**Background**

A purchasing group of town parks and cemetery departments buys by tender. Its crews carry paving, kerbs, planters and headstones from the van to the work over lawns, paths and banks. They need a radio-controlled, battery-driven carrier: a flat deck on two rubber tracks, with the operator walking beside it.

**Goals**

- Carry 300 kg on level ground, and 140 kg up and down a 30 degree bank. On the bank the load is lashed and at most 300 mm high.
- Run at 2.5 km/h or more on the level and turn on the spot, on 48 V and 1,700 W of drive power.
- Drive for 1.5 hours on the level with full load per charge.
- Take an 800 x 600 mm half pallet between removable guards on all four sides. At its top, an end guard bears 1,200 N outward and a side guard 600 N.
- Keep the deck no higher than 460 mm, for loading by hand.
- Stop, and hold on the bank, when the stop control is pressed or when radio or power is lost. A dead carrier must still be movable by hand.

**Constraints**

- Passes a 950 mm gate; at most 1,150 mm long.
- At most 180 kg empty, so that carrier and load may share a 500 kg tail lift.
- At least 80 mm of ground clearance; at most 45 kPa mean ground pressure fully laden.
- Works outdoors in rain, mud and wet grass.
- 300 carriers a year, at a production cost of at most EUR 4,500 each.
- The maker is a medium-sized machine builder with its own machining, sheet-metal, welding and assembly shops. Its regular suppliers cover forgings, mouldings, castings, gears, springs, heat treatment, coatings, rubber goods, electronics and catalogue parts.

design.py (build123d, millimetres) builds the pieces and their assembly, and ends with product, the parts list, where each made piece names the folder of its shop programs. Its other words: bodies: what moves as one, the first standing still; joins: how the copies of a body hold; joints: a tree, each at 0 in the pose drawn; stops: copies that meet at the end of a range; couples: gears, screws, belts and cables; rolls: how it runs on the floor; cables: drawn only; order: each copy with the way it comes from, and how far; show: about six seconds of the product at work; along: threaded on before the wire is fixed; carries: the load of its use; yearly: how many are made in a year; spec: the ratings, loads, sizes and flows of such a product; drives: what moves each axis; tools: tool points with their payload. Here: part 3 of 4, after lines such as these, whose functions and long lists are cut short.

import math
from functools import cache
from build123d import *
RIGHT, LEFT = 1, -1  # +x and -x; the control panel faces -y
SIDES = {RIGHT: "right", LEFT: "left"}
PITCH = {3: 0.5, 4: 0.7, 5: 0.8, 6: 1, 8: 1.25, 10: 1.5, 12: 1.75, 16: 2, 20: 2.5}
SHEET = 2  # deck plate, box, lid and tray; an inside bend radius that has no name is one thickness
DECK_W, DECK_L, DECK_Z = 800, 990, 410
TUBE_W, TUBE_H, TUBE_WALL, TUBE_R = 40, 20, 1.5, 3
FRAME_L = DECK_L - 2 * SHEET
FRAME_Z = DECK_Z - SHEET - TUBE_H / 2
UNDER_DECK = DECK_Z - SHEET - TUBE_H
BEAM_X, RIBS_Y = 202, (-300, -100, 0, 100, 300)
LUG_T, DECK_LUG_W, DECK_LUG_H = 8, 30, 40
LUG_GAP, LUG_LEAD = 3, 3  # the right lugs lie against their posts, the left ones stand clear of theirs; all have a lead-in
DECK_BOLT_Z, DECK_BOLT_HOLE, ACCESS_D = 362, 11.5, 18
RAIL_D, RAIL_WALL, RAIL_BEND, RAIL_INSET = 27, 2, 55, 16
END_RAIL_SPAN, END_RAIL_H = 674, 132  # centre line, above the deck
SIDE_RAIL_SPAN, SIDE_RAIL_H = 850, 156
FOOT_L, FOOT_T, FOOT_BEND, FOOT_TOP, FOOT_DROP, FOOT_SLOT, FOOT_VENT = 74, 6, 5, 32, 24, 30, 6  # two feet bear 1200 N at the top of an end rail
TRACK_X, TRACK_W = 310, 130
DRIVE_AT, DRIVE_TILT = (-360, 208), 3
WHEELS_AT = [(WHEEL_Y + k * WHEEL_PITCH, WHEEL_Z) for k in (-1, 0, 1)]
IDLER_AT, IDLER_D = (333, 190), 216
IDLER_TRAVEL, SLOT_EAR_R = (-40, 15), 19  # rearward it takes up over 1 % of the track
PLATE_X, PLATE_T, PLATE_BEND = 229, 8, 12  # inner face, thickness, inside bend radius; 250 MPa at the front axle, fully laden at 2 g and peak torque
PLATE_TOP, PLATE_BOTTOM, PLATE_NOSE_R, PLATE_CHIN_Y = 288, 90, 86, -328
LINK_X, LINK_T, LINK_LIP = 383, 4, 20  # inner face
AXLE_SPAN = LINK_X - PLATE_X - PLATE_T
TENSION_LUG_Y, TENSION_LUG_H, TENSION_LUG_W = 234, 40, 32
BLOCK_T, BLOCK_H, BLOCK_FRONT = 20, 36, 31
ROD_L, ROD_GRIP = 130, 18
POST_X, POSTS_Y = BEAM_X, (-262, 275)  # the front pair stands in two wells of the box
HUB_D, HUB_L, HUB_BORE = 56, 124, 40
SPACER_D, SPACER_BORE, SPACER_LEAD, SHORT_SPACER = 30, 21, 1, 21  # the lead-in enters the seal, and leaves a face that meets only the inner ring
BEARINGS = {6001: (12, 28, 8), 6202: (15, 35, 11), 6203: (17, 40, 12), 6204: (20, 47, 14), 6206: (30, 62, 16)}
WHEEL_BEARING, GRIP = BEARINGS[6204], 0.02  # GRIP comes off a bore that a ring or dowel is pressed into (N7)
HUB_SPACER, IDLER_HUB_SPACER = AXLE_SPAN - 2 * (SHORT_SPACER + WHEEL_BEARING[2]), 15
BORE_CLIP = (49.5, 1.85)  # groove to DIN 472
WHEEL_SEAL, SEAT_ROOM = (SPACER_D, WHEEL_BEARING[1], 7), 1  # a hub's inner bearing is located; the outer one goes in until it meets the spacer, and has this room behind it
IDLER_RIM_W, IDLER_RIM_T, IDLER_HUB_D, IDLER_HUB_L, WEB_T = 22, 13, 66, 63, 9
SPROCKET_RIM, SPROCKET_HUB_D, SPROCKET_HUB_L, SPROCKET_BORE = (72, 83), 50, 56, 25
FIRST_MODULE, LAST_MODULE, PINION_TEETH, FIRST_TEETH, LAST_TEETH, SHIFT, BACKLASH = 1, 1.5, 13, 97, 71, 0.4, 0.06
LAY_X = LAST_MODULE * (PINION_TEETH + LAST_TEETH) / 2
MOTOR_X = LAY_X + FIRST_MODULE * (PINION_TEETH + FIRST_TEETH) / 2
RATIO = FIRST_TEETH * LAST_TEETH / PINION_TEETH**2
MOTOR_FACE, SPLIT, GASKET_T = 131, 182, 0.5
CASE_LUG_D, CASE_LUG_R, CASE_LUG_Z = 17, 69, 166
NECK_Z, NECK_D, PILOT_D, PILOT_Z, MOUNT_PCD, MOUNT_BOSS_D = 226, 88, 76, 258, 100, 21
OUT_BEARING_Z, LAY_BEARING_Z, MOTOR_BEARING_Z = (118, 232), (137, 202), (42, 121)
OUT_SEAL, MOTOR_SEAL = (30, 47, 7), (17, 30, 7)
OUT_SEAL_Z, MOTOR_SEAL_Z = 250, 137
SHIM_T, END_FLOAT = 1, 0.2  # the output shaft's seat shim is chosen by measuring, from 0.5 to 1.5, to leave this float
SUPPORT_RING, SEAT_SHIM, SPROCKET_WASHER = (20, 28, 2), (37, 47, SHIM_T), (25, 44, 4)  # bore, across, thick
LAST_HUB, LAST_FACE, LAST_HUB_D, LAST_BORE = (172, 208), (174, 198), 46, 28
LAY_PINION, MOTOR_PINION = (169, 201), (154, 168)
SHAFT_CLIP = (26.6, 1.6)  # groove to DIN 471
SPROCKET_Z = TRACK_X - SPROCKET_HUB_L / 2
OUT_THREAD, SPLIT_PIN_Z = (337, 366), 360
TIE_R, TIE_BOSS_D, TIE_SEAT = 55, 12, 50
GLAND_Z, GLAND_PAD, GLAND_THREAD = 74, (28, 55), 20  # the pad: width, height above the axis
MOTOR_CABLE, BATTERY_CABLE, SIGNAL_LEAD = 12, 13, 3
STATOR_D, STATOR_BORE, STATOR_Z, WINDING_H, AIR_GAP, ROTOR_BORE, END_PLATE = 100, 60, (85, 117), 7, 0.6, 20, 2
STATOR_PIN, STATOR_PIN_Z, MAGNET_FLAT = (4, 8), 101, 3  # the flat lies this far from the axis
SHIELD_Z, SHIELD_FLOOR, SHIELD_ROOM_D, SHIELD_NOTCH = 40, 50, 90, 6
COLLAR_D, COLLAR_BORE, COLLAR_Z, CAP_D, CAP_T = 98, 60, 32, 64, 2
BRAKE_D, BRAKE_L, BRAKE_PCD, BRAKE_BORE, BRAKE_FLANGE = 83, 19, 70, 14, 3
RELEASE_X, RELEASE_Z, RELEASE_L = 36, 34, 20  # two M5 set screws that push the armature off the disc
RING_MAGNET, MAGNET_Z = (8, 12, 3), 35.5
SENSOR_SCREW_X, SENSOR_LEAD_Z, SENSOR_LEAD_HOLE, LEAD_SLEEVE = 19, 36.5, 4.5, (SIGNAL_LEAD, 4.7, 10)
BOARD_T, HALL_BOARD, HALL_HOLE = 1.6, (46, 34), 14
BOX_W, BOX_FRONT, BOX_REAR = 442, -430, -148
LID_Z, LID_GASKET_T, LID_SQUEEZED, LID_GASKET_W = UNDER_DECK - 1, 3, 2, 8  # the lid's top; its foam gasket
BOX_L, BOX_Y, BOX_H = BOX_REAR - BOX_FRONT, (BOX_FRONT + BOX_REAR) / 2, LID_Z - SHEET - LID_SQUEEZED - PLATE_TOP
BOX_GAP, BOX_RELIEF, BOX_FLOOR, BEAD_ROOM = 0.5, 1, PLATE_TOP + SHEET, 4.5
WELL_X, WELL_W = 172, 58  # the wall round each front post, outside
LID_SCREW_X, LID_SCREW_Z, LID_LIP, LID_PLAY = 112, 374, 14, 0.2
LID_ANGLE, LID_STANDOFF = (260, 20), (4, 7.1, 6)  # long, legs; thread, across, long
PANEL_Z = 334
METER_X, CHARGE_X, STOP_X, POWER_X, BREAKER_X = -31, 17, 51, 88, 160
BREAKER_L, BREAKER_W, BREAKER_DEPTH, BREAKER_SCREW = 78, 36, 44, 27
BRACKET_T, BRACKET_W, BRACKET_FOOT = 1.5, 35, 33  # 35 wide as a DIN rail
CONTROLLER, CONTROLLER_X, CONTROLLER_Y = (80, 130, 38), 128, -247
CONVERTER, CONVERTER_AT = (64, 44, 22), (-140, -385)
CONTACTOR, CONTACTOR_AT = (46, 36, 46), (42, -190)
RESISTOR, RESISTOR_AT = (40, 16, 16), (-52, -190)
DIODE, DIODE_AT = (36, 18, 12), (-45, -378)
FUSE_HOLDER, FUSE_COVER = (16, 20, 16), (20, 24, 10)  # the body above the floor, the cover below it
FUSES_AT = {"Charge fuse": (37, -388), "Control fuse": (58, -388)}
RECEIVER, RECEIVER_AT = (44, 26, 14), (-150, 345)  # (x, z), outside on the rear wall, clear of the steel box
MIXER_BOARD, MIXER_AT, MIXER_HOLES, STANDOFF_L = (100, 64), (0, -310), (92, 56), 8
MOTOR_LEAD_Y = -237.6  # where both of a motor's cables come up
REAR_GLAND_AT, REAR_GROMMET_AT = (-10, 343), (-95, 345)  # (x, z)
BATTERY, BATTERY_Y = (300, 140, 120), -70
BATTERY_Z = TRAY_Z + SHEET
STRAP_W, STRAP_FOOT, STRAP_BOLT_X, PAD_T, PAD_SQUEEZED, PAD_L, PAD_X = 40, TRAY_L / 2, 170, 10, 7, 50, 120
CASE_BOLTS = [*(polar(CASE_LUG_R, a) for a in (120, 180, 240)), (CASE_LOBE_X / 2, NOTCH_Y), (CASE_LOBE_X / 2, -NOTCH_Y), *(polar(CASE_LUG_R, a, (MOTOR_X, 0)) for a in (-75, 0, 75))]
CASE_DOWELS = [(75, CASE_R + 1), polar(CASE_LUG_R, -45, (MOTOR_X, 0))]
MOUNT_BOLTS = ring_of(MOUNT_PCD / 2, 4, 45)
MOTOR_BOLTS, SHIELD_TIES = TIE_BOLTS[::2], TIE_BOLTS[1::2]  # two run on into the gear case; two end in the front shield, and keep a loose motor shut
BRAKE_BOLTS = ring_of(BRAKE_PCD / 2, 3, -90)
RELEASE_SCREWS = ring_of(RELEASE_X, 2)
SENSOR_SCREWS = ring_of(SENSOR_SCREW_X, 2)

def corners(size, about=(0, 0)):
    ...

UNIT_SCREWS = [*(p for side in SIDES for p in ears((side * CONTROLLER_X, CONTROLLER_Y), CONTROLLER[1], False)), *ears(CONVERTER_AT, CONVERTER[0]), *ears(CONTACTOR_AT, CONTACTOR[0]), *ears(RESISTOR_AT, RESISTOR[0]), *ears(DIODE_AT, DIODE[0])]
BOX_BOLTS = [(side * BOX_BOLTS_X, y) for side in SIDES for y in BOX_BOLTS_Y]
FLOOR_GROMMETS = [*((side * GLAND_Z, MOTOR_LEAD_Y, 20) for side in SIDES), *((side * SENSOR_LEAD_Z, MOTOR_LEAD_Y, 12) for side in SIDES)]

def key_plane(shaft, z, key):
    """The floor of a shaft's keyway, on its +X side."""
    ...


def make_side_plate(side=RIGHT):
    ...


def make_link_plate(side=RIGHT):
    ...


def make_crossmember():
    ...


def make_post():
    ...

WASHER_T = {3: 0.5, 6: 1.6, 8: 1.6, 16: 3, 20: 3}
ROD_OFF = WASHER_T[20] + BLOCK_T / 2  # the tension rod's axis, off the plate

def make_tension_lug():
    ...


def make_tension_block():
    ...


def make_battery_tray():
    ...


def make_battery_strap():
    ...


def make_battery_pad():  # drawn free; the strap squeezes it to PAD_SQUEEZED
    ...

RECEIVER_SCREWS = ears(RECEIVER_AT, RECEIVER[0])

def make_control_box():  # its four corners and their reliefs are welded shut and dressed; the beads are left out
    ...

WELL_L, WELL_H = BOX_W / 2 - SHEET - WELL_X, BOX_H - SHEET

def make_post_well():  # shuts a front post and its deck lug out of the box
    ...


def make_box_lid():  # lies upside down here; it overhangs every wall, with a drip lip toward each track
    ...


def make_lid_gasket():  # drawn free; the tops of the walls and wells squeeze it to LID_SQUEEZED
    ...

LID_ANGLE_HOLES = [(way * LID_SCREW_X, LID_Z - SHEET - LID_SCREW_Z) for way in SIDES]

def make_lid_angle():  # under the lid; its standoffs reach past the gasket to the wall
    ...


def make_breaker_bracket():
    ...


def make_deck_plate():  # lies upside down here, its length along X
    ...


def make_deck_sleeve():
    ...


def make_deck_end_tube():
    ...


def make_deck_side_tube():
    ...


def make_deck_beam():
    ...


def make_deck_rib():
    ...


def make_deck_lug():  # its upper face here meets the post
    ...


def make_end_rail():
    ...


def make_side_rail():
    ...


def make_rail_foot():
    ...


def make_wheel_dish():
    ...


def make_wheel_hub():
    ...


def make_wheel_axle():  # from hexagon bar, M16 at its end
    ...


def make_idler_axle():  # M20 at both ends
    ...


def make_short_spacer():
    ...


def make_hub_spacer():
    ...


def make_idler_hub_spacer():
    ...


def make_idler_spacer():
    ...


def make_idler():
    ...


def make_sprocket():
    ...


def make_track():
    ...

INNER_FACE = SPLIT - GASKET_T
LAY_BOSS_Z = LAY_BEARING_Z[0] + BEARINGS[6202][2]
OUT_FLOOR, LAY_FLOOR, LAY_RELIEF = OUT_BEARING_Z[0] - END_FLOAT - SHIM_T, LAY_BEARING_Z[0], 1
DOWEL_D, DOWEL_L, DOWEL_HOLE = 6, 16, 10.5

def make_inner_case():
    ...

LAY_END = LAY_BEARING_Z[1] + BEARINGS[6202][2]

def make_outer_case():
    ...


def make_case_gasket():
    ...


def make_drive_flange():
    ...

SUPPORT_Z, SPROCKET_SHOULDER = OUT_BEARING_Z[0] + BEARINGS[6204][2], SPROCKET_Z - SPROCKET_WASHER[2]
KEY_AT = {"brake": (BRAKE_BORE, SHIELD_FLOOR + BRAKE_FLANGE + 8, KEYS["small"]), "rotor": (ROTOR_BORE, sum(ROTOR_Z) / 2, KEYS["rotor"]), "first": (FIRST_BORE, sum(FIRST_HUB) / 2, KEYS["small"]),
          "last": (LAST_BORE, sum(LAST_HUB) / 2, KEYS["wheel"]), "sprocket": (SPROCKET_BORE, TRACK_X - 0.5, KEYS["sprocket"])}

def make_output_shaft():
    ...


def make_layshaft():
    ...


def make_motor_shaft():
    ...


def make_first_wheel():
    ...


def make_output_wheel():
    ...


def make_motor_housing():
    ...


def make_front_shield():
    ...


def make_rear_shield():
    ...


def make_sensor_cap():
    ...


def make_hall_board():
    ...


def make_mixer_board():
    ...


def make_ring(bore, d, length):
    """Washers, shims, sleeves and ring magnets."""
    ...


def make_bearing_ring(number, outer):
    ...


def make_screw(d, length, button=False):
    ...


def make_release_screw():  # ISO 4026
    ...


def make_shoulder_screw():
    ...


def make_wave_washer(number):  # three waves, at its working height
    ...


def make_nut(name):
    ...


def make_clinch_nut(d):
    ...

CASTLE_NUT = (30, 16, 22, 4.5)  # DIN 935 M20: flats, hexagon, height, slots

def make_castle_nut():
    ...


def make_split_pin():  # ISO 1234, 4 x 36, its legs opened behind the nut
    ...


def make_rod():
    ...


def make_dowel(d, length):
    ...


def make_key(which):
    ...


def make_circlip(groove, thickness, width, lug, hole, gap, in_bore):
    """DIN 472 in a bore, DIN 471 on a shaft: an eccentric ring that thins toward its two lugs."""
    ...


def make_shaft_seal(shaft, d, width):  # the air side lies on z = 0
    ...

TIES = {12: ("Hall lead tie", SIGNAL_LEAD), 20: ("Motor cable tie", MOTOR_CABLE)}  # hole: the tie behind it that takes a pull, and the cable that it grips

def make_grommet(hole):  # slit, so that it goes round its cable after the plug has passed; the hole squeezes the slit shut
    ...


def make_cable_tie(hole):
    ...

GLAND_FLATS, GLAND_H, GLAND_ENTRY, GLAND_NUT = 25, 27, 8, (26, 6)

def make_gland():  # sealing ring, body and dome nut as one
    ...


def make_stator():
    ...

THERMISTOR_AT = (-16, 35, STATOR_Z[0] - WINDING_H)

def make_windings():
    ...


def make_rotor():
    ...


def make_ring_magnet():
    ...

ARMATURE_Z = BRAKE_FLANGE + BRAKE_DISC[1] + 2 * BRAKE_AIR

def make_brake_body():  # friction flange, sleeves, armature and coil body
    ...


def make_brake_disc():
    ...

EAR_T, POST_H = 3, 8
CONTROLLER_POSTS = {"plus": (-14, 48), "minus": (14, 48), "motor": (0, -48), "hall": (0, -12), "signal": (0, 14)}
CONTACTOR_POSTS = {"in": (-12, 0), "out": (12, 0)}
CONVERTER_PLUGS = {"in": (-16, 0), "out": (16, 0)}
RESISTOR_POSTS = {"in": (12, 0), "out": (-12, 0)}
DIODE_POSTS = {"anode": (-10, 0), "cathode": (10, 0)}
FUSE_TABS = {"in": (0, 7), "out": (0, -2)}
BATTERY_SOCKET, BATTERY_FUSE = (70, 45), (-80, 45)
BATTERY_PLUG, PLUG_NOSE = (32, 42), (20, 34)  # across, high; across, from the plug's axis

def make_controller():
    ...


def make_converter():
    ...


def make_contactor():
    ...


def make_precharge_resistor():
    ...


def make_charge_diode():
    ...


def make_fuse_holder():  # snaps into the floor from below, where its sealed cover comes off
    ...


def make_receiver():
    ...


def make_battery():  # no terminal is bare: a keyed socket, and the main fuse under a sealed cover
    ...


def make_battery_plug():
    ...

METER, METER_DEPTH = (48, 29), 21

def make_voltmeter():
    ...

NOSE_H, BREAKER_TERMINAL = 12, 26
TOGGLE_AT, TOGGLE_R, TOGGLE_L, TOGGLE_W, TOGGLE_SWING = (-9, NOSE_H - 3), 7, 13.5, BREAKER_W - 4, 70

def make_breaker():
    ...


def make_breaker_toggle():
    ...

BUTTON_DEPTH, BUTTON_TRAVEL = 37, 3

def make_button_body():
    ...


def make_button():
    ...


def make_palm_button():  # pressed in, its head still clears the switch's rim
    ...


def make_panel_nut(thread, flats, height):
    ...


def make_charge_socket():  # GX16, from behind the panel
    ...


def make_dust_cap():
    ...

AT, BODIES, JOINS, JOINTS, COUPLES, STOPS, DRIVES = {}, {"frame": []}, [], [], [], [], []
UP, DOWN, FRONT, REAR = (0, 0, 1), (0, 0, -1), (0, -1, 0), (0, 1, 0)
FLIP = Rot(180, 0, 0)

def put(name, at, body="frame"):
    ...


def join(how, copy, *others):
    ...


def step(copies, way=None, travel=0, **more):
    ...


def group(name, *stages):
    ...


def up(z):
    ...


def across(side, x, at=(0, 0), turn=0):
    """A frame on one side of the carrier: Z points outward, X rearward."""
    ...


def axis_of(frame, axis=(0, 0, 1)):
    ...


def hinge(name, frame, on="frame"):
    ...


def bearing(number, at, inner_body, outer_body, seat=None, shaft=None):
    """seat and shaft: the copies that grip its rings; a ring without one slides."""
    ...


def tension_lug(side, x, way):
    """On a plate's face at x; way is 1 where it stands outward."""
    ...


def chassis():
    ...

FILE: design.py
def gear_motor(side):
    name, out, inward = SIDES[side], (side, 0, 0), (-side, 0, 0)
    base = across(side, 0, DRIVE_AT, -DRIVE_TILT)
    lay, spin = base * Pos(LAY_X, 0), base * Pos(MOTOR_X, 0)
    case, rearward = spin * Rot(0, 0, 0 if side == RIGHT else 180), axis_of(base, (1, 0, 0))  # the gland points up on both sides
    drive, layshaft, rotor = hinge(f"{name} drive", base), hinge(f"{name} layshaft", lay), hinge(f"{name} motor", spin)

    def key(piece, which, frame, body):
        return put(piece, frame * key_plane(*KEY_AT[which]).location, body)

    housing, stator, windings = put("Motor housing", case), put("Stator", case), put("Stator windings", case)
    front, rear, cap = put("Front shield", case), put("Rear shield", case), put("Sensor cap", case)
    shaft, magnets = put("Motor shaft", spin, rotor), put("Rotor", spin, rotor)
    brake_key, rotor_key = key("Key 5x5", "brake", spin, rotor), key("Key 6x6", "rotor", spin, rotor)
    stator_pin = put("Stator pin", case * Location((0, GLAND_PAD[1], STATOR_PIN_Z), (90, 0, 0)))
    tail_bearing = bearing(6001, spin * up(MOTOR_BEARING_Z[0]), rotor, "frame", rear, shaft)
    nose_bearing = bearing(6203, spin * up(MOTOR_BEARING_Z[1]), rotor, "frame", shaft=shaft)
    nose_spring, motor_seal = put("Wave washer 6203", spin * up(MOTOR_BEARING_Z[1] + BEARINGS[6203][2])), put("Motor seal", spin * up(MOTOR_SEAL_Z))
    brake = [put("Brake body", case * up(SHIELD_FLOOR)), put("Brake disc", spin * up(SHIELD_FLOOR), rotor)]
    brake_screws = [put("Screw M4x25", case * Pos(x, y, SHIELD_FLOOR + BRAKE_L)) for x, y in BRAKE_BOLTS]
    releases, run_in = [], round((SHIELD_FLOOR + ARMATURE_Z - RELEASE_Z - RELEASE_L) / PITCH[5] * 360)
    for k, (x, y) in enumerate(RELEASE_SCREWS, 1):  # run in by key, they free the brake without power, so that the carrier can be pushed
        body, at = f"{name} brake release {k}", case * Pos(x, y, RELEASE_Z) * FLIP
        releases.append(put("Release screw", at, body))
        JOINTS.append({"name": body, "type": "screw", "on": "frame", "moves": body, "at": list(at.position), "axis": list(out), "pitch": PITCH[5], "range": [0, run_in]})
        STOPS.append({"joint": body, "at": run_in, "between": [releases[-1], brake[0]]})
    ties = [put("Screw M5x80", case * Pos(x, y, TIE_SEAT) * FLIP) for x, y in SHIELD_TIES]
    gland = put("Cable gland", case * Location((0, GLAND_PAD[1], GLAND_Z), (-90, 0, 0)))
    ring = put("Ring magnet", spin * up(MAGNET_Z), rotor)
    washers = [put("Nylon washer", case * Pos(x, y, SHIELD_Z - WASHER_T[3])) for x, y in SENSOR_SCREWS]
    hall = put("Hall board", case * up(SHIELD_Z - WASHER_T[3]) * Rot(0, 180, 0))
    hall_screws = [put("Button screw M3x8", case * Pos(x, y, SHIELD_Z - WASHER_T[3] - BOARD_T) * FLIP) for x, y in SENSOR_SCREWS]
    sleeve = put("Lead sleeve", case * Location((0, COLLAR_D / 2 + 2 - LEAD_SLEEVE[2], SENSOR_LEAD_Z), (-90, 0, 0)))
    join("glue", stator, housing)
    join("press", stator_pin, housing)
    join("press", sleeve, rear)  # the Hall lead's crimped contacts pass it one by one, and are then clipped into their plug
    join("glue", ring, shaft)
    join("press", magnets, shaft)
    join("press", motor_seal, front)
    join("press", cap, rear)
    motor = group(f"{name} motor", step(housing), step([stator_pin, gland], axis_of(case, (0, 1, 0)), 15), step([stator, windings], out, 55),
                  group(f"{name} rotor", step(shaft), step(rotor_key, rearward, 12), step(magnets, inward, 90), step(brake_key, rearward, 10), step(nose_bearing, out, 52)),
                  group(f"{name} motor nose", step(front), step(nose_spring, inward, 20), step(f"@{name} rotor", inward, 55), step(motor_seal, out, 35)), step(f"@{name} motor nose", out, 95),
                  group(f"{name} motor tail", step(rear), step(tail_bearing, out, 25), step(brake, out, 20), step(brake_screws, out, 30), step(releases, inward, 25)), step(f"@{name} motor tail", inward, 55),
                  step(ties, inward, 105), step(sleeve, axis_of(case, (0, 1, 0)), 15), step(ring, inward, 10), step(washers, inward, 12), step(hall, inward, 12), step(hall_screws, inward, 18), step(cap, inward, 6))

    inner, outer, gasket, flange = put("Inner case", base), put("Outer case", base), put("Case gasket", base * up(INNER_FACE)), put("Drive flange", base * up(NECK_Z))
    output, wheel, wheel_key = put("Output shaft", base, drive), put("Output wheel", base, drive), key("Key 8x7x32", "last", base, drive)
    clip, support = put("Shaft circlip", base * up(LAST_HUB[0] - 1.5), drive), put("Support ring", base * up(SUPPORT_Z), drive)
    pinion, first, first_key = put("Layshaft", lay, layshaft), put("First wheel", lay, layshaft), key("Key 5x5", "first", lay, layshaft)
    shims = [put("Shim", lay * up(z), layshaft) for z in (LAY_BOSS_Z, LAY_PINION[1])]
    out_bearings = [bearing(number, base * up(z), drive, "frame", seat, output) for number, z, seat in zip((6204, 6206), OUT_BEARING_Z, (None, outer))]
    lay_bearings = [bearing(6202, lay * up(z), layshaft, "frame", shaft=pinion) for z in LAY_BEARING_Z]
    lay_spring, seat_shim = put("Wave washer 6202", lay * up(LAY_END)), put("Seat shim", base * up(OUT_FLOOR))
    seal = put("Output seal", base * up(OUT_SEAL_Z + OUT_SEAL[2]) * FLIP)
    dowels = [put("Dowel", base * Pos(x, y, SPLIT - DOWEL_L / 2)) for x, y in CASE_DOWELS]
    motor_screws = [put("Screw M5x90", case * Pos(x, y, TIE_SEAT) * FLIP) for x, y in MOTOR_BOLTS]
    case_screws = [put("Screw M6x25", base * Pos(x, y, CASE_LUG_Z) * FLIP) for x, y in CASE_BOLTS]
    mount_screws = [put("Screw M10x25", base * Pos(x, y, PLATE_X + PLATE_T)) for x, y in MOUNT_BOLTS]
    join("press", outer, seal, *dowels)
    join("press", wheel, output)
    join("press", first, pinion)
    # The bearings are pressed on their shafts. The outer half is warmed to 90 C for the 6206; the other three slide in their seats, so the inner half goes on and comes off cold.
    # The case is packed with grease, and the motor's face is set with sealant; neither is listed
    unit = group(f"{name} gear motor", step(outer), step(dowels, inward, 12), step(lay_spring, inward, 40),
                 group(f"{name} output", step(output), step(wheel_key, rearward, 15), step(wheel, inward, 95), step(clip, inward, 60), step(support, inward, 20), step(out_bearings[0], inward, 20), step(out_bearings[1], out, 140)),
                 group(f"{name} lay", step(pinion), step(first_key, rearward, 12), step(first, inward, 35), step(shims[0], inward, 15), step(lay_bearings[0], inward, 15), step(shims[1], out, 15), step(lay_bearings[1], out, 15)),
                 group(f"{name} gears", step(f"@{name} output"), step(f"@{name} lay", rearward, 50)), step(f"@{name} gears", inward, 195), step(gasket, inward, 70),
                 group(f"{name} inner case", step(inner), step(seat_shim, out, 70)), step(f"@{name} inner case", inward, 70), step(case_screws[:5], inward, 70), step(case_screws[5:], inward, 45),
                 motor, step(f"@{name} motor", inward, 65), step(motor_screws, inward, 115), step(seal, out, 120), step(flange, out, 140))

    sprocket, sprocket_key = put("Sprocket", base * up(TRACK_X), drive), key("Key 8x7x50", "sprocket", base, drive)
    collar, nut_z = put("Washer M24", base * up(SPROCKET_SHOULDER), drive), SPROCKET_Z + SPROCKET_HUB_L + WASHER_T[20]
    washer, nut = put("Washer M20", base * up(nut_z - WASHER_T[20]), drive), put("Castle nut", base * up(nut_z), drive)
    pin = put("Split pin", base * Location((-CASTLE_NUT[0] / 2 + 1, 0, SPLIT_PIN_Z), (0, -90, 0)), drive)
    COUPLES.extend([{"follows": layshaft, "drive": drive, "ratio": -LAST_TEETH / PINION_TEETH, "between": [pinion, wheel]},
                    {"follows": rotor, "drive": layshaft, "ratio": -FIRST_TEETH / PINION_TEETH, "between": [shaft, first]}])
    # 2.7 N m at 3000 rpm (15 kPa in the air gap, about 6.5 A/mm2), through two spur stages at 92 %; twice that until the winding's thermistor turns the controller down
    DRIVES.append({"joint": drive, "by": [stator, magnets], "rated": 100, "peak": 200, "speed": round(3000 * 6 / RATIO), "brake": True})
    way_in = {"turn": {"at": list(base.position), "axis": [1, 0, 0], "angle": -75}, "path": [[-side * 139, 0, 0], [0, -220, 0]]}  # with the motor hanging down
    return sprocket, [unit, step(f"@{name} gear motor", **way_in), step(mount_screws, out, 30), step(collar, out, 95), step(sprocket_key, rearward, 15), step(sprocket, out, 90), step(washer, out, 30), step(nut, out, 30),
                      step(pin, axis_of(base, (-1, 0, 0)), 45)]


def wheel_bearings(name, centre, hub, hub_l, spacer, length, fixed):
    """The located bearing with its circlip, the spacer, the floating bearing, and a greased seal in each mouth, as steps."""
    ends = inner, outer = centre * FLIP, centre
    rings = [bearing(6204, end * up(length / 2), fixed, name, hub) for end in ends]
    seals = [put("Wheel seal", end * up(hub_l / 2) * FLIP, name) for end in ends]
    join("press", hub, *seals)
    return [step(rings[0], axis_of(inner), 30), step(put("Bore circlip", inner * up(length / 2 + WHEEL_BEARING[2]), name), axis_of(inner), 15),
            step(put(spacer, centre * up(-length / 2), fixed), axis_of(outer), 115), step(rings[1], axis_of(outer), 30), *(step(seal, axis_of(end), 12) for seal, end in zip(seals, ends))]


def running_gear(side, sprocket):
    name, out, inward = SIDES[side], (side, 0, 0), (-side, 0, 0)
    track = put("Track", across(RIGHT, side * TRACK_X))
    stages = []
    for k, at in enumerate(WHEELS_AT, 1):
        centre, inside = across(side, TRACK_X, at), across(side, PLATE_X, at) * FLIP
        body = hinge(f"{name} wheel {k}", centre)
        hub, dishes = put("Wheel hub", centre, body), [put("Wheel dish", centre * flip, body) for flip in (Rot(0, 0, 0), FLIP)]
        join("weld", hub, *dishes)
        stages += [group(f"{body} shell", step(hub), step(dishes[0], out, 40), step(dishes[1], inward, 40)),
                   group(body, step(f"@{body} shell"), *wheel_bearings(body, centre, hub, HUB_L, "Hub spacer", HUB_SPACER, "frame"),
                         step(put("Short spacer", centre * up(-AXLE_SPAN / 2)), inward, 15), step(put("Short spacer", centre * up(AXLE_SPAN / 2 - SHORT_SPACER)), out, 15)),
                   step(f"@{body}", DOWN, 110), step(put("Wheel axle", centre), out, 190), step(put("Washer M16", inside), inward, 30), step(put("Lock nut M16", inside * up(WASHER_T[16])), inward, 30)]
        COUPLES.append({"follows": body, "drive": f"{name} drive", "between": [dishes[0], sprocket], "belt": track})

    slide, centre = f"{name} tensioner", across(side, TRACK_X, IDLER_AT)
    body = hinge(f"{name} idler", centre, slide)
    idler, axle = put("Idler", centre, body), put("Idler axle", centre * up((LINK_T - PLATE_T) / 2), slide)
    link, link_lug = put(f"Link plate {name}", across(side, LINK_X)), tension_lug(side, LINK_X + LINK_T, 1)
    join("weld", link, link_lug)
    pushers, washers, clamps, backed_off = [], [], [], {}
    for where, face, lug in (("inner", across(side, PLATE_X, IDLER_AT) * FLIP, f"Tension lug-{1 if side == RIGHT else 2}"), ("outer", across(side, LINK_X + LINK_T, IDLER_AT), link_lug)):
        adjuster = f"{name} {where} adjuster"
        seat = face * Location((TENSION_LUG_Y + LUG_T - IDLER_AT[0], 0, ROD_OFF), (0, 90, 0))
        washer, block = put("Washer M20", face, slide), put("Tension block", face * up(WASHER_T[20]), slide)
        rod, nut = put("Tension rod", face * Location((ROD_GRIP - BLOCK_FRONT, 0, ROD_OFF), (0, 90, 0)), slide), put("Lock nut M12", seat, adjuster)
        washers.append(washer)
        clamps.append(put("Nut M20", face * up(WASHER_T[20] + BLOCK_T), slide))
        backed_off[adjuster] = round(-IDLER_TRAVEL[0] / PITCH[12] * 360)
        JOINTS.append({"name": adjuster, "type": "screw", "on": slide, "moves": adjuster, "at": list(seat.position), "axis": list(REAR), "pitch": PITCH[12], "range": [0, backed_off[adjuster]]})
        STOPS.append({"joint": adjuster, "at": 0, "between": [nut, lug]})
        join("glue", rod, block)  # high-strength threadlocker, so that the rod doesn't turn with its lock nut
        pushers.append([group(adjuster, step(rod), step(nut, REAR, 85), step(block, REAR, 25), step(washer, axis_of(face * FLIP), 10)), step(f"@{adjuster}", REAR, 65)])
    # The link plate hangs loose on the idler's axle while the road wheels go in. Every axle nut is tightened to 120 N m, which shortens a hub spacer by 0.04.
    JOINTS.insert(0, {"name": slide, "type": "slide", "on": "frame", "moves": slide, "at": list(centre.position), "axis": list(REAR), "range": list(IDLER_TRAVEL), "after": backed_off, "holds_by": [washers[1], link]})
    STOPS.extend({"joint": slide, "at": end, "between": [axle, link]} for end in IDLER_TRAVEL)
    COUPLES.append({"follows": body, "drive": f"{name} drive", "between": [idler, sprocket], "belt": track})
    return [*pushers[0], step(axle, out, 60), step(clamps[0], inward, 25), step(put("Idler spacer", centre * up(-AXLE_SPAN / 2), slide), out, 200),
            group(body, step(idler), *wheel_bearings(body, centre, idler, IDLER_HUB_L, "Idler hub spacer", IDLER_HUB_SPACER, slide)), step(f"@{body}", out, 160),
            step(put("Idler spacer", centre * up(AXLE_SPAN / 2) * FLIP, slide), out, 110),
            group(f"{name} link weldment", step(link), step(link_lug, out, 20)), group(f"{name} link", step(f"@{name} link weldment"), *pushers[1]), step(f"@{name} link", out, 55),
            *stages, step(clamps[1], out, 30), step(track, in_place="wound")]  # the endless track is levered over sprocket and idler with the idler drawn forward


def battery():
    floor = Pos(0, BATTERY_Y, BATTERY_Z)
    pack, strap = put("Battery", floor), put("Battery strap", floor)
    pads = [put("Battery pad", floor * Pos(way * PAD_X, 0, BATTERY[2])) for way in SIDES]
    join("glue", pack, *pads)
    nuts = [put("Clinch nut M6", floor * Pos(way * STRAP_BOLT_X, 0, SHEET)) for way in SIDES]
    screws = [put("Screw M6x16", floor * Pos(way * STRAP_BOLT_X, 0, -SHEET) * FLIP) for way in SIDES]  # from below: unscrewed and unplugged, the pack comes out rearward with the deck on
    join("press", strap, *nuts)
    return [step(pack, UP, 150), step(pads, UP, 20), group("strap", step(strap), step(nuts, UP, 5)), step("@strap", UP, 150), step(screws, DOWN, 20)]


def panel(x, z=PANEL_Z):
    return Plane((x, BOX_FRONT, z), x_dir=(1, 0, 0), z_dir=FRONT).location

def control_box():
    box = put("Control box", Pos(0, BOX_Y, PLATE_TOP))
    wells = [put("Post well", Plane((side * WELL_X, POSTS_Y[0], BOX_FLOOR + WELL_H / 2), x_dir=(0, side, 0), z_dir=(side, 0, 0)).location) for side in SIDES]
    studs = [put("Standoff", Pos(x, y, PLATE_TOP)) for x, y in corners(MIXER_HOLES, MIXER_AT)]
    grommets = [put(f"Grommet {d}", Pos(x, y, BOX_FLOOR)) for x, y, d in FLOOR_GROMMETS]
    rear_wall = Plane((0, BOX_REAR, 0), x_dir=(1, 0, 0), z_dir=REAR).location
    rear_hole, rear_gland = (rear_wall * Pos(x, -z) for x, z in (REAR_GROMMET_AT, REAR_GLAND_AT))
    rear_grommet = put("Grommet 12", rear_hole)
    fuses = [put(name, Pos(*at, BOX_FLOOR)) for name, at in FUSES_AT.items()]
    meter = put("Voltmeter", panel(METER_X))
    floor_nuts = [put("Clinch nut M4", Pos(x, y, PLATE_TOP) * FLIP) for x, y in UNIT_SCREWS]
    wall_nuts = [put("Clinch nut M4", rear_wall * Pos(x, -z, -SHEET) * FLIP) for x, z in RECEIVER_SCREWS]
    breaker = [put("Breaker", panel(BREAKER_X)), put("Breaker toggle", panel(BREAKER_X), "breaker toggle")]
    bracket = put("Breaker bracket", panel(BREAKER_X) * up(-SHEET) * Rot(0, 0, 90) * FLIP)
    bracket_nuts = [put("Clinch nut M3", panel(BREAKER_X, PANEL_Z + k * BREAKER_SCREW) * up(-SHEET - BRACKET_T) * FLIP) for k in (-1, 1)]
    pivot = panel(BREAKER_X) * Pos(TOGGLE_AT[0], 0, TOGGLE_AT[1])
    JOINTS.append({"name": "breaker toggle", "type": "hinge", "on": "frame", "moves": "breaker toggle", "at": list(pivot.position), "axis": list(UP), "range": [0, TOGGLE_SWING], "holds_by": breaker})
    join("weld", box, *wells)  # tight all round
    join("press", box, *studs, *floor_nuts, *wall_nuts)  # self-clinching
    join("press", bracket, *bracket_nuts)
    join("snap", box, meter, *fuses, rear_grommet, *grommets)
    # Voltmeter and breaker are bedded in silicone, which is not listed
    stages = [group("box weldment", step(box), step(wells, UP, 100)), step("@box weldment"), step(studs + floor_nuts, DOWN, 15), step(wall_nuts, FRONT, 5), step(fuses, DOWN, 30),
              step(put("Cable gland", rear_gland), REAR, 12), step(put("Gland nut", rear_gland * up(-SHEET) * FLIP), FRONT, 10), step(meter, FRONT, 25), step(breaker, path=[[0, 30, 0], [0, 0, 80]]),
              group("bracket", step(bracket), step(bracket_nuts, REAR, 5)), step("@bracket", path=[[0, 50, 0], [0, 0, 90]]),
              step([put("Button screw M3x8", panel(BREAKER_X, PANEL_Z + k * BREAKER_SCREW)) for k in (-1, 1)], FRONT, 12),
              step(put("Charge socket", panel(CHARGE_X)), path=[[0, 15, 0], [0, 0, 70]]), step(put("Charge socket nut", panel(CHARGE_X)), FRONT, 12), step(put("Dust cap", panel(CHARGE_X)), FRONT, 12)]
    for name, x in (("Stop", STOP_X), ("Power", POWER_X)):
        body = f"{name.lower()} button"
        parts = [put(f"{name} switch", panel(x)), put(f"{name} button", panel(x), body)]
        JOINTS.append({"name": body, "type": "slide", "on": "frame", "moves": body, "at": list(panel(x).position), "axis": list(REAR), "range": [0, BUTTON_TRAVEL], "holds_by": parts})
        stages += [step(parts, FRONT, 42), step(put(f"{name} switch nut", panel(x) * up(-SHEET - 3)), path=[[0, 40, 0], [0, 0, 75]])]
    units = [*(put("Motor controller", Pos(side * CONTROLLER_X, CONTROLLER_Y, BOX_FLOOR)) for side in SIDES), *(put(name, Pos(*at, BOX_FLOOR)) for name, at in (("Converter", CONVERTER_AT), ("Contactor", CONTACTOR_AT), ("Precharge resistor", RESISTOR_AT), ("Charge diode", DIODE_AT)))]
    stages += [step(units, UP, 105), step([put("Button screw M4x8", Pos(x, y, BOX_FLOOR + EAR_T)) for x, y in UNIT_SCREWS], UP, 15),
               step(put("Mixer board", Pos(*MIXER_AT, MIXER_Z)), UP, 100), step([put("Button screw M3x8", Pos(x, y, MIXER_Z + BOARD_T)) for x, y in corners(MIXER_HOLES, MIXER_AT)], UP, 12),
               step(put("Receiver", rear_wall * Pos(RECEIVER_AT[0], -RECEIVER_AT[1])), REAR, 10), step([put("Button screw M4x8", rear_wall * Pos(x, -z, EAR_T)) for x, z in RECEIVER_SCREWS], REAR, 15), step(rear_grommet, REAR, 10)]
    screws = [put("Button screw M6x8", Pos(x, y, BOX_FLOOR)) for x, y in BOX_BOLTS]
    ties = [*(put(TIES[d][0], Location((x, y, BOX_FLOOR + 2), -90)) for x, y, d in FLOOR_GROMMETS), put(TIES[12][0], rear_hole * up(-SHEET - 2) * FLIP)]
    plug = put("Battery plug", Pos(BATTERY_SOCKET[0], BATTERY_Y + BATTERY_SOCKET[1], BATTERY_Z + BATTERY[2]))
    top = Pos(0, BOX_Y, LID_Z) * FLIP
    lid, gasket = put("Box lid", top), put("Lid gasket", top * up(SHEET))
    angles, standoffs = [], []
    for turn in (90, -90):
        at = top * Rot(0, 0, turn) * Pos(LID_STANDOFF[2] + LID_PLAY - BOX_L / 2, 0, SHEET)
        angles.append(put("Lid angle", at))
        pair = [put("Lid standoff", at * Location((SHEET, y, z), (0, -90, 0))) for y, z in LID_ANGLE_HOLES]
        join("press", angles[-1], *pair)
        standoffs.append(step(pair, axis_of(at, (1, 0, 0)), 8))
    join("weld", lid, *angles)  # spot welds
    join("glue", lid, gasket)
    return [group("control box", *stages), step("@control box", UP, 110), step(screws, UP, 15), step(grommets, UP, 25), step(ties, in_place="tied"), step(plug, UP, 20),
            group("lid weldment", step(lid), step(angles, DOWN, 10)), group("lid", step("@lid weldment"), *standoffs, step(gasket, DOWN, 25)), step("@lid", UP, 25),
            step([put("Button screw M4x8", panel(way * LID_SCREW_X, LID_SCREW_Z)) for way in SIDES], FRONT, 12), step([put("Button screw M4x8", rear_wall * Pos(way * LID_SCREW_X, -LID_SCREW_Z)) for way in SIDES], REAR, 12)]


def deck():
    ends = [put("Deck end tube", Rot(0, 0, a) * Pos(0, (TUBE_W - FRAME_L) / 2, FRAME_Z)) for a in (0, 180)]
    edges = [put("Deck side tube", Rot(0, 0, a) * Pos(0, (TUBE_W - DECK_W) / 2, FRAME_Z)) for a in (90, 270)]
    beams = [put("Deck beam", Location((side * BEAM_X, 0, FRAME_Z), 90)) for side in SIDES]
    ribs = [put("Deck rib", Pos(0, y, FRAME_Z)) for y in RIBS_Y]
    stages = []
    for tubes, span in ((ends, END_RAIL_SPAN), (edges, SIDE_RAIL_SPAN)):
        for tube in tubes:
            name, number = tube.split("-")
            at = AT[name][int(number) - 1]
            sleeves = [put("Deck sleeve", at * Location((way * span / 2, TUBE_W / 2, 0), (90, 0, 0))) for way in SIDES]
            join("weld", tube, *sleeves)  # dressed flush
            stages.append(group(tube, step(tube), step(sleeves, axis_of(at, FRONT), 45)))
    plate = put("Deck plate", Plane((0, 0, DECK_Z), x_dir=REAR, z_dir=DOWN).location)
    lugs, bolts = [], []
    for side, beam in zip(SIDES, beams):
        face = POST_X - TUBE_H / 2 - LUG_GAP * (side == LEFT)
        for y in POSTS_Y:
            lugs.append(put("Deck lug", Plane((side * (face - LUG_T), y, UNDER_DECK), x_dir=(0, side, 0), z_dir=(side, 0, 0)).location))
            at = across(side, face, (y, DECK_BOLT_Z))
            if side == RIGHT:
                bolts += [step(put("Washer M8", at * up(TUBE_WALL)), (side, 0, 0), 35), step(put("Button screw M8x12", at * up(TUBE_WALL + WASHER_T[8])), (side, 0, 0), 40)]
            else:  # the shoulder holds the deck down, whatever the gap
                bolts.append(step(put("Shoulder screw", at), (side, 0, 0), 48))
        join("weld", beam, *ends, *ribs, *lugs[-2:])  # a jig that stands for the chassis holds the lugs
    for end in ends:
        join("weld", end, *edges)
    join("weld", plate, *ends, *edges, *beams, *ribs)  # stitch welds, from below
    stages += [group("deck weldment", step([f"@{tube}" for tube in ends]), step([f"@{tube}" for tube in edges], UP, 25), step(beams, UP, 25), step(ribs, UP, 25), step(lugs, DOWN, 10), step(plate, UP, 30)), step("@deck weldment")]
    for turn, name, span, edge, tube_in in ((0, "End rail", END_RAIL_SPAN, DECK_L / 2, SHEET), (180, "End rail", END_RAIL_SPAN, DECK_L / 2, SHEET), (90, "Side rail", SIDE_RAIL_SPAN, DECK_W / 2, 0), (270, "Side rail", SIDE_RAIL_SPAN, DECK_W / 2, 0)):
        line = Rot(0, 0, turn) * Pos(0, -edge, DECK_Z)
        tube, outward = put(name, line * Pos(0, RAIL_INSET, FOOT_T)), axis_of(line, FRONT)
        feet = [put("Rail foot", line * Location((way * span / 2, 0, 0), 90)) for way in SIDES]
        holes = [line * Location((way * span / 2, 0, FRAME_Z - DECK_Z), (90, 0, 0)) for way in SIDES]
        join("weld", tube, *feet)
        stages += [group(tube, step(feet), step(tube, UP, 20)), step(f"@{tube}", UP, 30), step([put("Washer M8", at * up(FOOT_T)) for at in holes], outward, 10),
                   step([put("Screw M8x65", at * up(FOOT_T + WASHER_T[8])) for at in holes], outward, 70), step([put("Lock nut M8", at * up(-TUBE_W - tube_in) * FLIP) for at in holes], axis_of(line, REAR), 20)]
    return [group("deck", *stages), step("@deck", UP, 50), *bolts]


MIXER_Z = PLATE_TOP + STANDOFF_L
ORDER = chassis()
SPROCKETS = {}
for side in SIDES:
    SPROCKETS[side], stages = gear_motor(side)
    ORDER += stages
for side in SIDES:
    ORDER += running_gear(side, SPROCKETS[side])
ORDER += [*battery(), *control_box(), *deck()]


# ---------------------------------------------------------------- harness

MIXER_PLUGS = {"left brake": (-32, 25), "contactor": (-12, 25), "right brake": (8, 25), "receiver": (29, 25), "supply": (-32, -25), "stop": (32, -25), "left controller": (-43, 0), "right controller": (43, 0)}


def lead(d, finish, *route):
    """A cable along straight runs, bent at a little over three diameters."""
    route, through = [Vector(p) for p in route], []
    ways = [(b - a).normalized() for a, b in zip(route, route[1:])]
    through.append((route[0], ways[0]))
    for corner, before, after in zip(route[1:], ways, ways[1:]):
        back = 3.2 * d * math.tan(math.radians(before.get_angle(after)) / 2)
        through += [(corner - before * back, before), (corner + after * back, after)]
    through.append((route[-1], ways[-1]))
    kept = [p for k, p in enumerate(through) if not k or (p[0] - through[k - 1][0]).length > 0.05]
    return {"d": d, "finish": finish, "through": [["frame", [round(v, 2) for v in at], [round(v, 4) for v in way]] for at, way in kept]}


def over(start, level, end, *via):
    """Up from one terminal, along at a level, and down on the other."""
    return [start, (*start[:2], level), *((*at, level) for at in via), (*end[:2], level), end]


def terminal(at, size, post, floor=BOX_FLOOR):
    return at[0] + post[0], at[1] + post[1], floor + size[2] + POST_H


def harness():
    controller = {side: {name: terminal((side * CONTROLLER_X, CONTROLLER_Y), CONTROLLER, post) for name, post in CONTROLLER_POSTS.items()} for side in SIDES}
    charge_fuse, control_fuse = ({name: terminal(at, FUSE_HOLDER, tab) for name, tab in FUSE_TABS.items()} for at in FUSES_AT.values())
    contactor, converter, resistor, diode = ({name: terminal(at, size, post) for name, post in posts.items()} for at, size, posts in (
        (CONTACTOR_AT, CONTACTOR, CONTACTOR_POSTS), (CONVERTER_AT, CONVERTER, CONVERTER_PLUGS), (RESISTOR_AT, RESISTOR, RESISTOR_POSTS), (DIODE_AT, DIODE, DIODE_POSTS)))
    plug = {name: (MIXER_AT[0] + x, MIXER_AT[1] + y, MIXER_Z + BOARD_T) for name, (x, y) in MIXER_PLUGS.items()}
    pole_y, plus_z, minus_z = BOX_FRONT + SHEET + BREAKER_TERMINAL, PANEL_Z + BREAKER_W / 4, PANEL_Z - BREAKER_W / 4
    line_x, load_x, tabs = BREAKER_X - BREAKER_L / 2 + 2, BREAKER_X + BREAKER_L / 2 - 2, BOX_FRONT + BUTTON_DEPTH
    (main_x, main_z), (aerial_x, aerial_z), pack_y, stripped = REAR_GLAND_AT, REAR_GROMMET_AT, BATTERY_Y + BATTERY_SOCKET[1], BOX_REAR - 14
    red, black, grey = "red rubber", "black rubber", "grey plastic"

    def from_panel(x, depth, run, z=PANEL_Z):
        return [(x, BOX_FRONT + depth, z), (x, BOX_FRONT + depth + run, z)]

    def to_breaker(z):
        return [(main_x, -365, z), (104, -365, z), (104, pole_y, z), (line_x, pole_y, z)]

    cables = [
        lead(BATTERY_CABLE, black, (BATTERY_SOCKET[0] - PLUG_NOSE[1], pack_y, main_z), (main_x, pack_y, main_z), (main_x, stripped, main_z)),
        lead(5.5, red, (main_x, stripped, main_z + 3), *to_breaker(plus_z)),
        lead(5.5, black, (main_x, stripped, main_z - 3), (main_x, -200, main_z - 3), (main_x, -270, minus_z), *to_breaker(minus_z)),
        lead(5.5, red, (load_x, pole_y, plus_z), (215, pole_y, plus_z), (215, -365, plus_z), (150, -345, 377), (45, -280, 377), (*contactor["in"][:2], 377), contactor["in"]),
        lead(5.5, black, (load_x, pole_y, minus_z), (215, pole_y, minus_z), (215, -362, minus_z), (163, -315, 356), (160, -245, 356), (*controller[RIGHT]["minus"][:2], 356), controller[RIGHT]["minus"]),
        lead(5.5, red, *over(contactor["out"], 363, controller[RIGHT]["plus"])),
        lead(5.5, red, *over(contactor["out"], 368, controller[LEFT]["plus"], (30, -170), (-120, -178))),
        lead(5.5, black, *over(controller[RIGHT]["minus"], 378, controller[LEFT]["minus"], (120, -165), (-100, -165))),
        lead(2, red, *over(contactor["in"], 356, resistor["in"])),
        lead(2, red, *over(resistor["out"], 352, controller[LEFT]["plus"], (-115, -212))),
        lead(2.5, red, (load_x, pole_y, plus_z), (207, pole_y, plus_z), (207, -375, plus_z), (170, -375, 364), (*control_fuse["in"][:2], 364), control_fuse["in"]),
        lead(2.5, red, *over(control_fuse["in"], 323, charge_fuse["in"])),
        lead(2.5, red, *over(charge_fuse["out"], 323, diode["cathode"])),
        lead(2.5, red, *from_panel(CHARGE_X - 3, 14, 22), (*diode["anode"][:2], PANEL_Z), diode["anode"]),
        lead(2.5, black, *from_panel(CHARGE_X + 3, 14, 22), (CHARGE_X + 3, -394, 370), (-155, -335, 370), (-155, -225, 370), (*controller[LEFT]["minus"][:2], 370), controller[LEFT]["minus"]),
        lead(2, red, *from_panel(POWER_X + 5.5, BUTTON_DEPTH, 8), (POWER_X + 5.5, tabs + 8, 357), (*control_fuse["out"][:2], 357), control_fuse["out"]),
        lead(2, red, *from_panel(POWER_X - 5.5, BUTTON_DEPTH, 14), (POWER_X - 5.5, tabs + 14, 351), (65, -372, 351), (*converter["in"][:2], 351), converter["in"]),
        lead(2, black, *over(controller[LEFT]["minus"], 362, converter["in"], (-163, -222), (-163, -340))),
        lead(3, grey, *from_panel(METER_X, METER_DEPTH, 10), (-130, -399, PANEL_Z), (*converter["in"][:2], PANEL_Z), converter["in"]),
        lead(3.5, grey, *over(converter["out"], 342, plug["supply"])),
        lead(3.5, grey, *from_panel(STOP_X, BUTTON_DEPTH, 35), (*plug["stop"][:2], PANEL_Z), plug["stop"]),
        lead(3.5, grey, *over(plug["contactor"], 316, (0, 0, 0), (CONTACTOR_AT[0] + 10, -255), (CONTACTOR_AT[0] + 10, -225))[:-2], (CONTACTOR_AT[0] + 10, CONTACTOR_AT[1] - CONTACTOR[1] / 2, 316)),
        lead(SIGNAL_LEAD, grey, (RECEIVER_AT[0], BOX_REAR + RECEIVER[2], aerial_z), (RECEIVER_AT[0], -122, aerial_z), (aerial_x, -122, aerial_z), (aerial_x, -170, aerial_z), (-75, -190, 360), (*plug["receiver"][:2], 360), plug["receiver"]),
    ]
    for side, name in SIDES.items():
        case = across(side, 0, DRIVE_AT, -DRIVE_TILT) * Pos(MOTOR_X, 0) * Rot(0, 0, 0 if side == RIGHT else 180)

        def on(x, y, z):
            return tuple((case * Pos(x, y, z)).position)

        mouth, joint_z = GLAND_PAD[1] - GLAND_ENTRY, STATOR_Z[0] - WINDING_H - 1
        riser, hall_riser = ((side * x, MOTOR_LEAD_Y, BOX_FLOOR - SHEET / 2) for x in (GLAND_Z, SENSOR_LEAD_Z))
        phases = (("yellow", -3.7, 25, (-30, 25)), ("green", 0, 18, (37, 12)), ("blue", 3.7, 25, (30, 25)))
        cables += [lead(MOTOR_CABLE, black, on(0, mouth, GLAND_Z), *over(riser, 375, controller[side]["motor"])),
                   *(lead(3.6, f"{colour} plastic", on(x, mouth, GLAND_Z), on(x, turn, GLAND_Z), on(*joint, joint_z)) for colour, x, turn, joint in phases),
                   lead(2.5, red, on(0, mouth, GLAND_Z - 3.5), on(0, BRAKE_D / 2, SHIELD_FLOOR + BRAKE_L - 1)),
                   lead(1.5, grey, on(0, mouth, joint_z), on(THERMISTOR_AT[0] + 4, THERMISTOR_AT[1], joint_z)),
                   lead(SIGNAL_LEAD, grey, on(0, HALL_BOARD[1] / 2 - 2, SENSOR_LEAD_Z - 0.5), on(0, COLLAR_BORE / 2 - 4, SENSOR_LEAD_Z), *over(hall_riser, 353, controller[side]["hall"], (side * 68, -259))),
                   lead(3, grey, *over(plug[f"{name} brake"], 352, controller[side]["motor"], (side * 60, -296))),
                   lead(4, grey, *over(plug[f"{name} controller"], 362, controller[side]["signal"], (side * 100, -262)))]
    return cables


if __name__ == "__main__":
    assembly = Compound(children=[
        *[at * make_side_plate(RIGHT) for at in AT["Side plate right"]],  # Side plate right
        *[at * make_side_plate(LEFT) for at in AT["Side plate left"]],  # Side plate left
        *[at * make_link_plate(RIGHT) for at in AT["Link plate right"]],  # Link plate right
        *[at * make_link_plate(LEFT) for at in AT["Link plate left"]],  # Link plate left
        *[at * make_crossmember() for at in AT["Crossmember"]],  # Crossmember
        *[at * make_post() for at in AT["Post"]],  # Post
        *[at * make_tension_lug() for at in AT["Tension lug"]],  # Tension lug
        *[at * make_tension_block() for at in AT["Tension block"]],  # Tension block
        *[at * make_battery_tray() for at in AT["Battery tray"]],  # Battery tray
        *[at * make_battery_strap() for at in AT["Battery strap"]],  # Battery strap
        *[at * make_battery_pad() for at in AT["Battery pad"]],  # Battery pad
        *[at * make_control_box() for at in AT["Control box"]],  # Control box
        *[at * make_box_lid() for at in AT["Box lid"]],  # Box lid
        *[at * make_post_well() for at in AT["Post well"]],  # Post well
        *[at * make_lid_angle() for at in AT["Lid angle"]],  # Lid angle
        *[at * make_lid_gasket() for at in AT["Lid gasket"]],  # Lid gasket
        *[at * make_breaker_bracket() for at in AT["Breaker bracket"]],  # Breaker bracket
        *[at * make_deck_plate() for at in AT["Deck plate"]],  # Deck plate
        *[at * make_deck_end_tube() for at in AT["Deck end tube"]],  # Deck end tube
        *[at * make_deck_side_tube() for at in AT["Deck side tube"]],  # Deck side tube
        *[at * make_deck_sleeve() for at in AT["Deck sleeve"]],  # Deck sleeve
        *[at * make_deck_beam() for at in AT["Deck beam"]],  # Deck beam
        *[at * make_deck_rib() for at in AT["Deck rib"]],  # Deck rib
        *[at * make_deck_lug() for at in AT["Deck lug"]],  # Deck lug
        *[at * make_end_rail() for at in AT["End rail"]],  # End rail
        *[at * make_side_rail() for at in AT["Side rail"]],  # Side rail
        *[at * make_rail_foot() for at in AT["Rail foot"]],  # Rail foot
        *[at * make_wheel_dish() for at in AT["Wheel dish"]],  # Wheel dish
        *[at * make_wheel_hub() for at in AT["Wheel hub"]],  # Wheel hub
        *[at * make_wheel_axle() for at in AT["Wheel axle"]],  # Wheel axle
        *[at * make_idler_axle() for at in AT["Idler axle"]],  # Idler axle
        *[at * make_short_spacer() for at in AT["Short spacer"]],  # Short spacer
        *[at * make_hub_spacer() for at in AT["Hub spacer"]],  # Hub spacer
        *[at * make_idler_hub_spacer() for at in AT["Idler hub spacer"]],  # Idler hub spacer
        *[at * make_idler_spacer() for at in AT["Idler spacer"]],  # Idler spacer
        *[at * make_idler() for at in AT["Idler"]],  # Idler
        *[at * make_sprocket() for at in AT["Sprocket"]],  # Sprocket
        *[at * make_track() for at in AT["Track"]],  # Track
        *[at * make_inner_case() for at in AT["Inner case"]],  # Inner case
        *[at * make_outer_case() for at in AT["Outer case"]],  # Outer case
        *[at * make_case_gasket() for at in AT["Case gasket"]],  # Case gasket
        *[at * make_drive_flange() for at in AT["Drive flange"]],  # Drive flange
        *[at * make_output_shaft() for at in AT["Output shaft"]],  # Output shaft
        *[at * make_output_wheel() for at in AT["Output wheel"]],  # Output wheel
        *[at * make_layshaft() for at in AT["Layshaft"]],  # Layshaft
        *[at * make_first_wheel() for at in AT["First wheel"]],  # First wheel
        *[at * make_motor_shaft() for at in AT["Motor shaft"]],  # Motor shaft
        *[at * make_motor_housing() for at in AT["Motor housing"]],  # Motor housing
        *[at * make_front_shield() for at in AT["Front shield"]],  # Front shield
        *[at * make_rear_shield() for at in AT["Rear shield"]],  # Rear shield
        *[at * make_sensor_cap() for at in AT["Sensor cap"]],  # Sensor cap
        *[at * make_hall_board() for at in AT["Hall board"]],  # Hall board
        *[at * make_mixer_board() for at in AT["Mixer board"]],  # Mixer board
        *[at * make_stator() for at in AT["Stator"]],  # Stator
        *[at * make_rotor() for at in AT["Rotor"]],  # Rotor
        *[at * make_brake_body() for at in AT["Brake body"]],  # Brake body
        *[at * make_brake_disc() for at in AT["Brake disc"]],  # Brake disc
        *[at * make_battery() for at in AT["Battery"]],  # Battery
        *[at * make_battery_plug() for at in AT["Battery plug"]],  # Battery plug
        *[at * make_converter() for at in AT["Converter"]],  # Converter
        *[at * make_contactor() for at in AT["Contactor"]],  # Contactor
        *[at * make_precharge_resistor() for at in AT["Precharge resistor"]],  # Precharge resistor
        *[at * make_charge_diode() for at in AT["Charge diode"]],  # Charge diode
        *[at * make_fuse_holder() for at in AT["Charge fuse"]],  # Charge fuse
        *[at * make_fuse_holder() for at in AT["Control fuse"]],  # Control fuse
        *[at * make_receiver() for at in AT["Receiver"]],  # Receiver
        *[at * make_voltmeter() for at in AT["Voltmeter"]],  # Voltmeter
        *[at * make_breaker() for at in AT["Breaker"]],  # Breaker
        *[at * make_breaker_toggle() for at in AT["Breaker toggle"]],  # Breaker toggle
        *[at * make_charge_socket() for at in AT["Charge socket"]],  # Charge socket
        *[at * make_dust_cap() for at in AT["Dust cap"]],  # Dust cap
        *[at * make_castle_nut() for at in AT["Castle nut"]],  # Castle nut
        *[at * make_split_pin() for at in AT["Split pin"]],  # Split pin
        *[at * make_dowel(DOWEL_D, DOWEL_L) for at in AT["Dowel"]],  # Dowel
        *[at * make_dowel(*STATOR_PIN) for at in AT["Stator pin"]],  # Stator pin
        *[at * make_windings() for at in AT["Stator windings"]],  # Stator windings
        *[at * make_controller() for at in AT["Motor controller"]],  # Motor controller
        *[at * make_panel_nut(16, 18, 2) for at in AT["Charge socket nut"]],  # Charge socket nut
        *[at * make_button_body() for at in AT["Stop switch"]],  # Stop switch
        *[at * make_palm_button() for at in AT["Stop button"]],  # Stop button
        *[at * make_panel_nut(22, 25, 3) for at in AT["Stop switch nut"]],  # Stop switch nut
        *[at * make_button_body() for at in AT["Power switch"]],  # Power switch
        *[at * make_button() for at in AT["Power button"]],  # Power button
        *[at * make_panel_nut(22, 25, 3) for at in AT["Power switch nut"]],  # Power switch nut
        *[at * make_bearing_ring(6001, False) for at in AT["Bearing 6001 inner ring"]],  # Bearing 6001 inner ring
        *[at * make_bearing_ring(6001, True) for at in AT["Bearing 6001 outer ring"]],  # Bearing 6001 outer ring
        *[at * make_bearing_ring(6202, False) for at in AT["Bearing 6202 inner ring"]],  # Bearing 6202 inner ring
        *[at * make_bearing_ring(6202, True) for at in AT["Bearing 6202 outer ring"]],  # Bearing 6202 outer ring
        *[at * make_bearing_ring(6203, False) for at in AT["Bearing 6203 inner ring"]],  # Bearing 6203 inner ring
        *[at * make_bearing_ring(6203, True) for at in AT["Bearing 6203 outer ring"]],  # Bearing 6203 outer ring
        *[at * make_bearing_ring(6204, False) for at in AT["Bearing 6204 inner ring"]],  # Bearing 6204 inner ring
        *[at * make_bearing_ring(6204, True) for at in AT["Bearing 6204 outer ring"]],  # Bearing 6204 outer ring
        *[at * make_bearing_ring(6206, False) for at in AT["Bearing 6206 inner ring"]],  # Bearing 6206 inner ring
        *[at * make_bearing_ring(6206, True) for at in AT["Bearing 6206 outer ring"]],  # Bearing 6206 outer ring
        *[at * make_screw(4, 25) for at in AT["Screw M4x25"]],  # Screw M4x25
        *[at * make_screw(5, 80) for at in AT["Screw M5x80"]],  # Screw M5x80
        *[at * make_screw(5, 90) for at in AT["Screw M5x90"]],  # Screw M5x90
        *[at * make_screw(6, 16) for at in AT["Screw M6x16"]],  # Screw M6x16
        *[at * make_screw(6, 25) for at in AT["Screw M6x25"]],  # Screw M6x25
        *[at * make_screw(8, 65) for at in AT["Screw M8x65"]],  # Screw M8x65
        *[at * make_screw(10, 25) for at in AT["Screw M10x25"]],  # Screw M10x25
        *[at * make_screw(3, 8, True) for at in AT["Button screw M3x8"]],  # Button screw M3x8
        *[at * make_screw(4, 8, True) for at in AT["Button screw M4x8"]],  # Button screw M4x8
        *[at * make_screw(6, 8, True) for at in AT["Button screw M6x8"]],  # Button screw M6x8
        *[at * make_screw(8, 12, True) for at in AT["Button screw M8x12"]],  # Button screw M8x12
        *[at * make_shoulder_screw() for at in AT["Shoulder screw"]],  # Shoulder screw
        *[at * make_release_screw() for at in AT["Release screw"]],  # Release screw
        *[at * make_nut("ISO7040 M8") for at in AT["Lock nut M8"]],  # Lock nut M8
        *[at * make_nut("ISO7040 M12") for at in AT["Lock nut M12"]],  # Lock nut M12
        *[at * make_nut("ISO7040 M16") for at in AT["Lock nut M16"]],  # Lock nut M16
        *[at * make_nut("ISO4032 M20") for at in AT["Nut M20"]],  # Nut M20
        *[at * make_clinch_nut(3) for at in AT["Clinch nut M3"]],  # Clinch nut M3
        *[at * make_clinch_nut(4) for at in AT["Clinch nut M4"]],  # Clinch nut M4
        *[at * make_clinch_nut(6) for at in AT["Clinch nut M6"]],  # Clinch nut M6
        *[at * make_ring(8.4, 16, WASHER_T[8]) for at in AT["Washer M8"]],  # Washer M8
        *[at * make_ring(17, 30, WASHER_T[16]) for at in AT["Washer M16"]],  # Washer M16
        *[at * make_ring(21, 37, WASHER_T[20]) for at in AT["Washer M20"]],  # Washer M20
        *[at * make_ring(*SPROCKET_WASHER) for at in AT["Washer M24"]],  # Washer M24
        *[at * make_wave_washer(6202) for at in AT["Wave washer 6202"]],  # Wave washer 6202
        *[at * make_wave_washer(6203) for at in AT["Wave washer 6203"]],  # Wave washer 6203
        *[at * make_ring(3.2, 7, WASHER_T[3]) for at in AT["Nylon washer"]],  # Nylon washer
        *[at * make_ring(3, 4.2, STANDOFF_L) for at in AT["Standoff"]],  # Standoff
        *[at * make_ring(*LID_STANDOFF) for at in AT["Lid standoff"]],  # Lid standoff
        *[at * make_ring(15, 21, SHIM_T) for at in AT["Shim"]],  # Shim
        *[at * make_ring(*SEAT_SHIM) for at in AT["Seat shim"]],  # Seat shim
        *[at * make_ring(*SUPPORT_RING) for at in AT["Support ring"]],  # Support ring
        *[at * make_ring_magnet() for at in AT["Ring magnet"]],  # Ring magnet
        *[at * make_ring(*LEAD_SLEEVE) for at in AT["Lead sleeve"]],  # Lead sleeve
        *[at * make_rod() for at in AT["Tension rod"]],  # Tension rod
        *[at * make_gland() for at in AT["Cable gland"]],  # Cable gland
        *[at * make_panel_nut(GLAND_THREAD, *GLAND_NUT) for at in AT["Gland nut"]],  # Gland nut
        *[at * make_key("small") for at in AT["Key 5x5"]],  # Key 5x5
        *[at * make_key("rotor") for at in AT["Key 6x6"]],  # Key 6x6
        *[at * make_key("wheel") for at in AT["Key 8x7x32"]],  # Key 8x7x32
        *[at * make_key("sprocket") for at in AT["Key 8x7x50"]],  # Key 8x7x50
        *[at * make_circlip(BORE_CLIP[0], 1.75, 4.4, 5.6, 2.5, 7.3, True) for at in AT["Bore circlip"]],  # Bore circlip
        *[at * make_circlip(SHAFT_CLIP[0], 1.5, 3.2, 4.4, 2, 4.2, False) for at in AT["Shaft circlip"]],  # Shaft circlip
        *[at * make_shaft_seal(*OUT_SEAL) for at in AT["Output seal"]],  # Output seal
        *[at * make_shaft_seal(*WHEEL_SEAL) for at in AT["Wheel seal"]],  # Wheel seal
        *[at * make_shaft_seal(*MOTOR_SEAL) for at in AT["Motor seal"]],  # Motor seal
        *[at * make_cable_tie(12) for at in AT["Hall lead tie"]],  # Hall lead tie
        *[at * make_cable_tie(20) for at in AT["Motor cable tie"]],  # Motor cable tie
        *[at * make_grommet(12) for at in AT["Grommet 12"]],  # Grommet 12
        *[at * make_grommet(20) for at in AT["Grommet 20"]],  # Grommet 20
    ])

YELLOW, BLACK, ZINC = "#f2c200 paint", "black paint", "zinc steel"


def made(folder, material, finish, *threads):
    return {"folder": folder, "material": material, "finish": finish, **({"threads": list(threads)} if threads else {})}
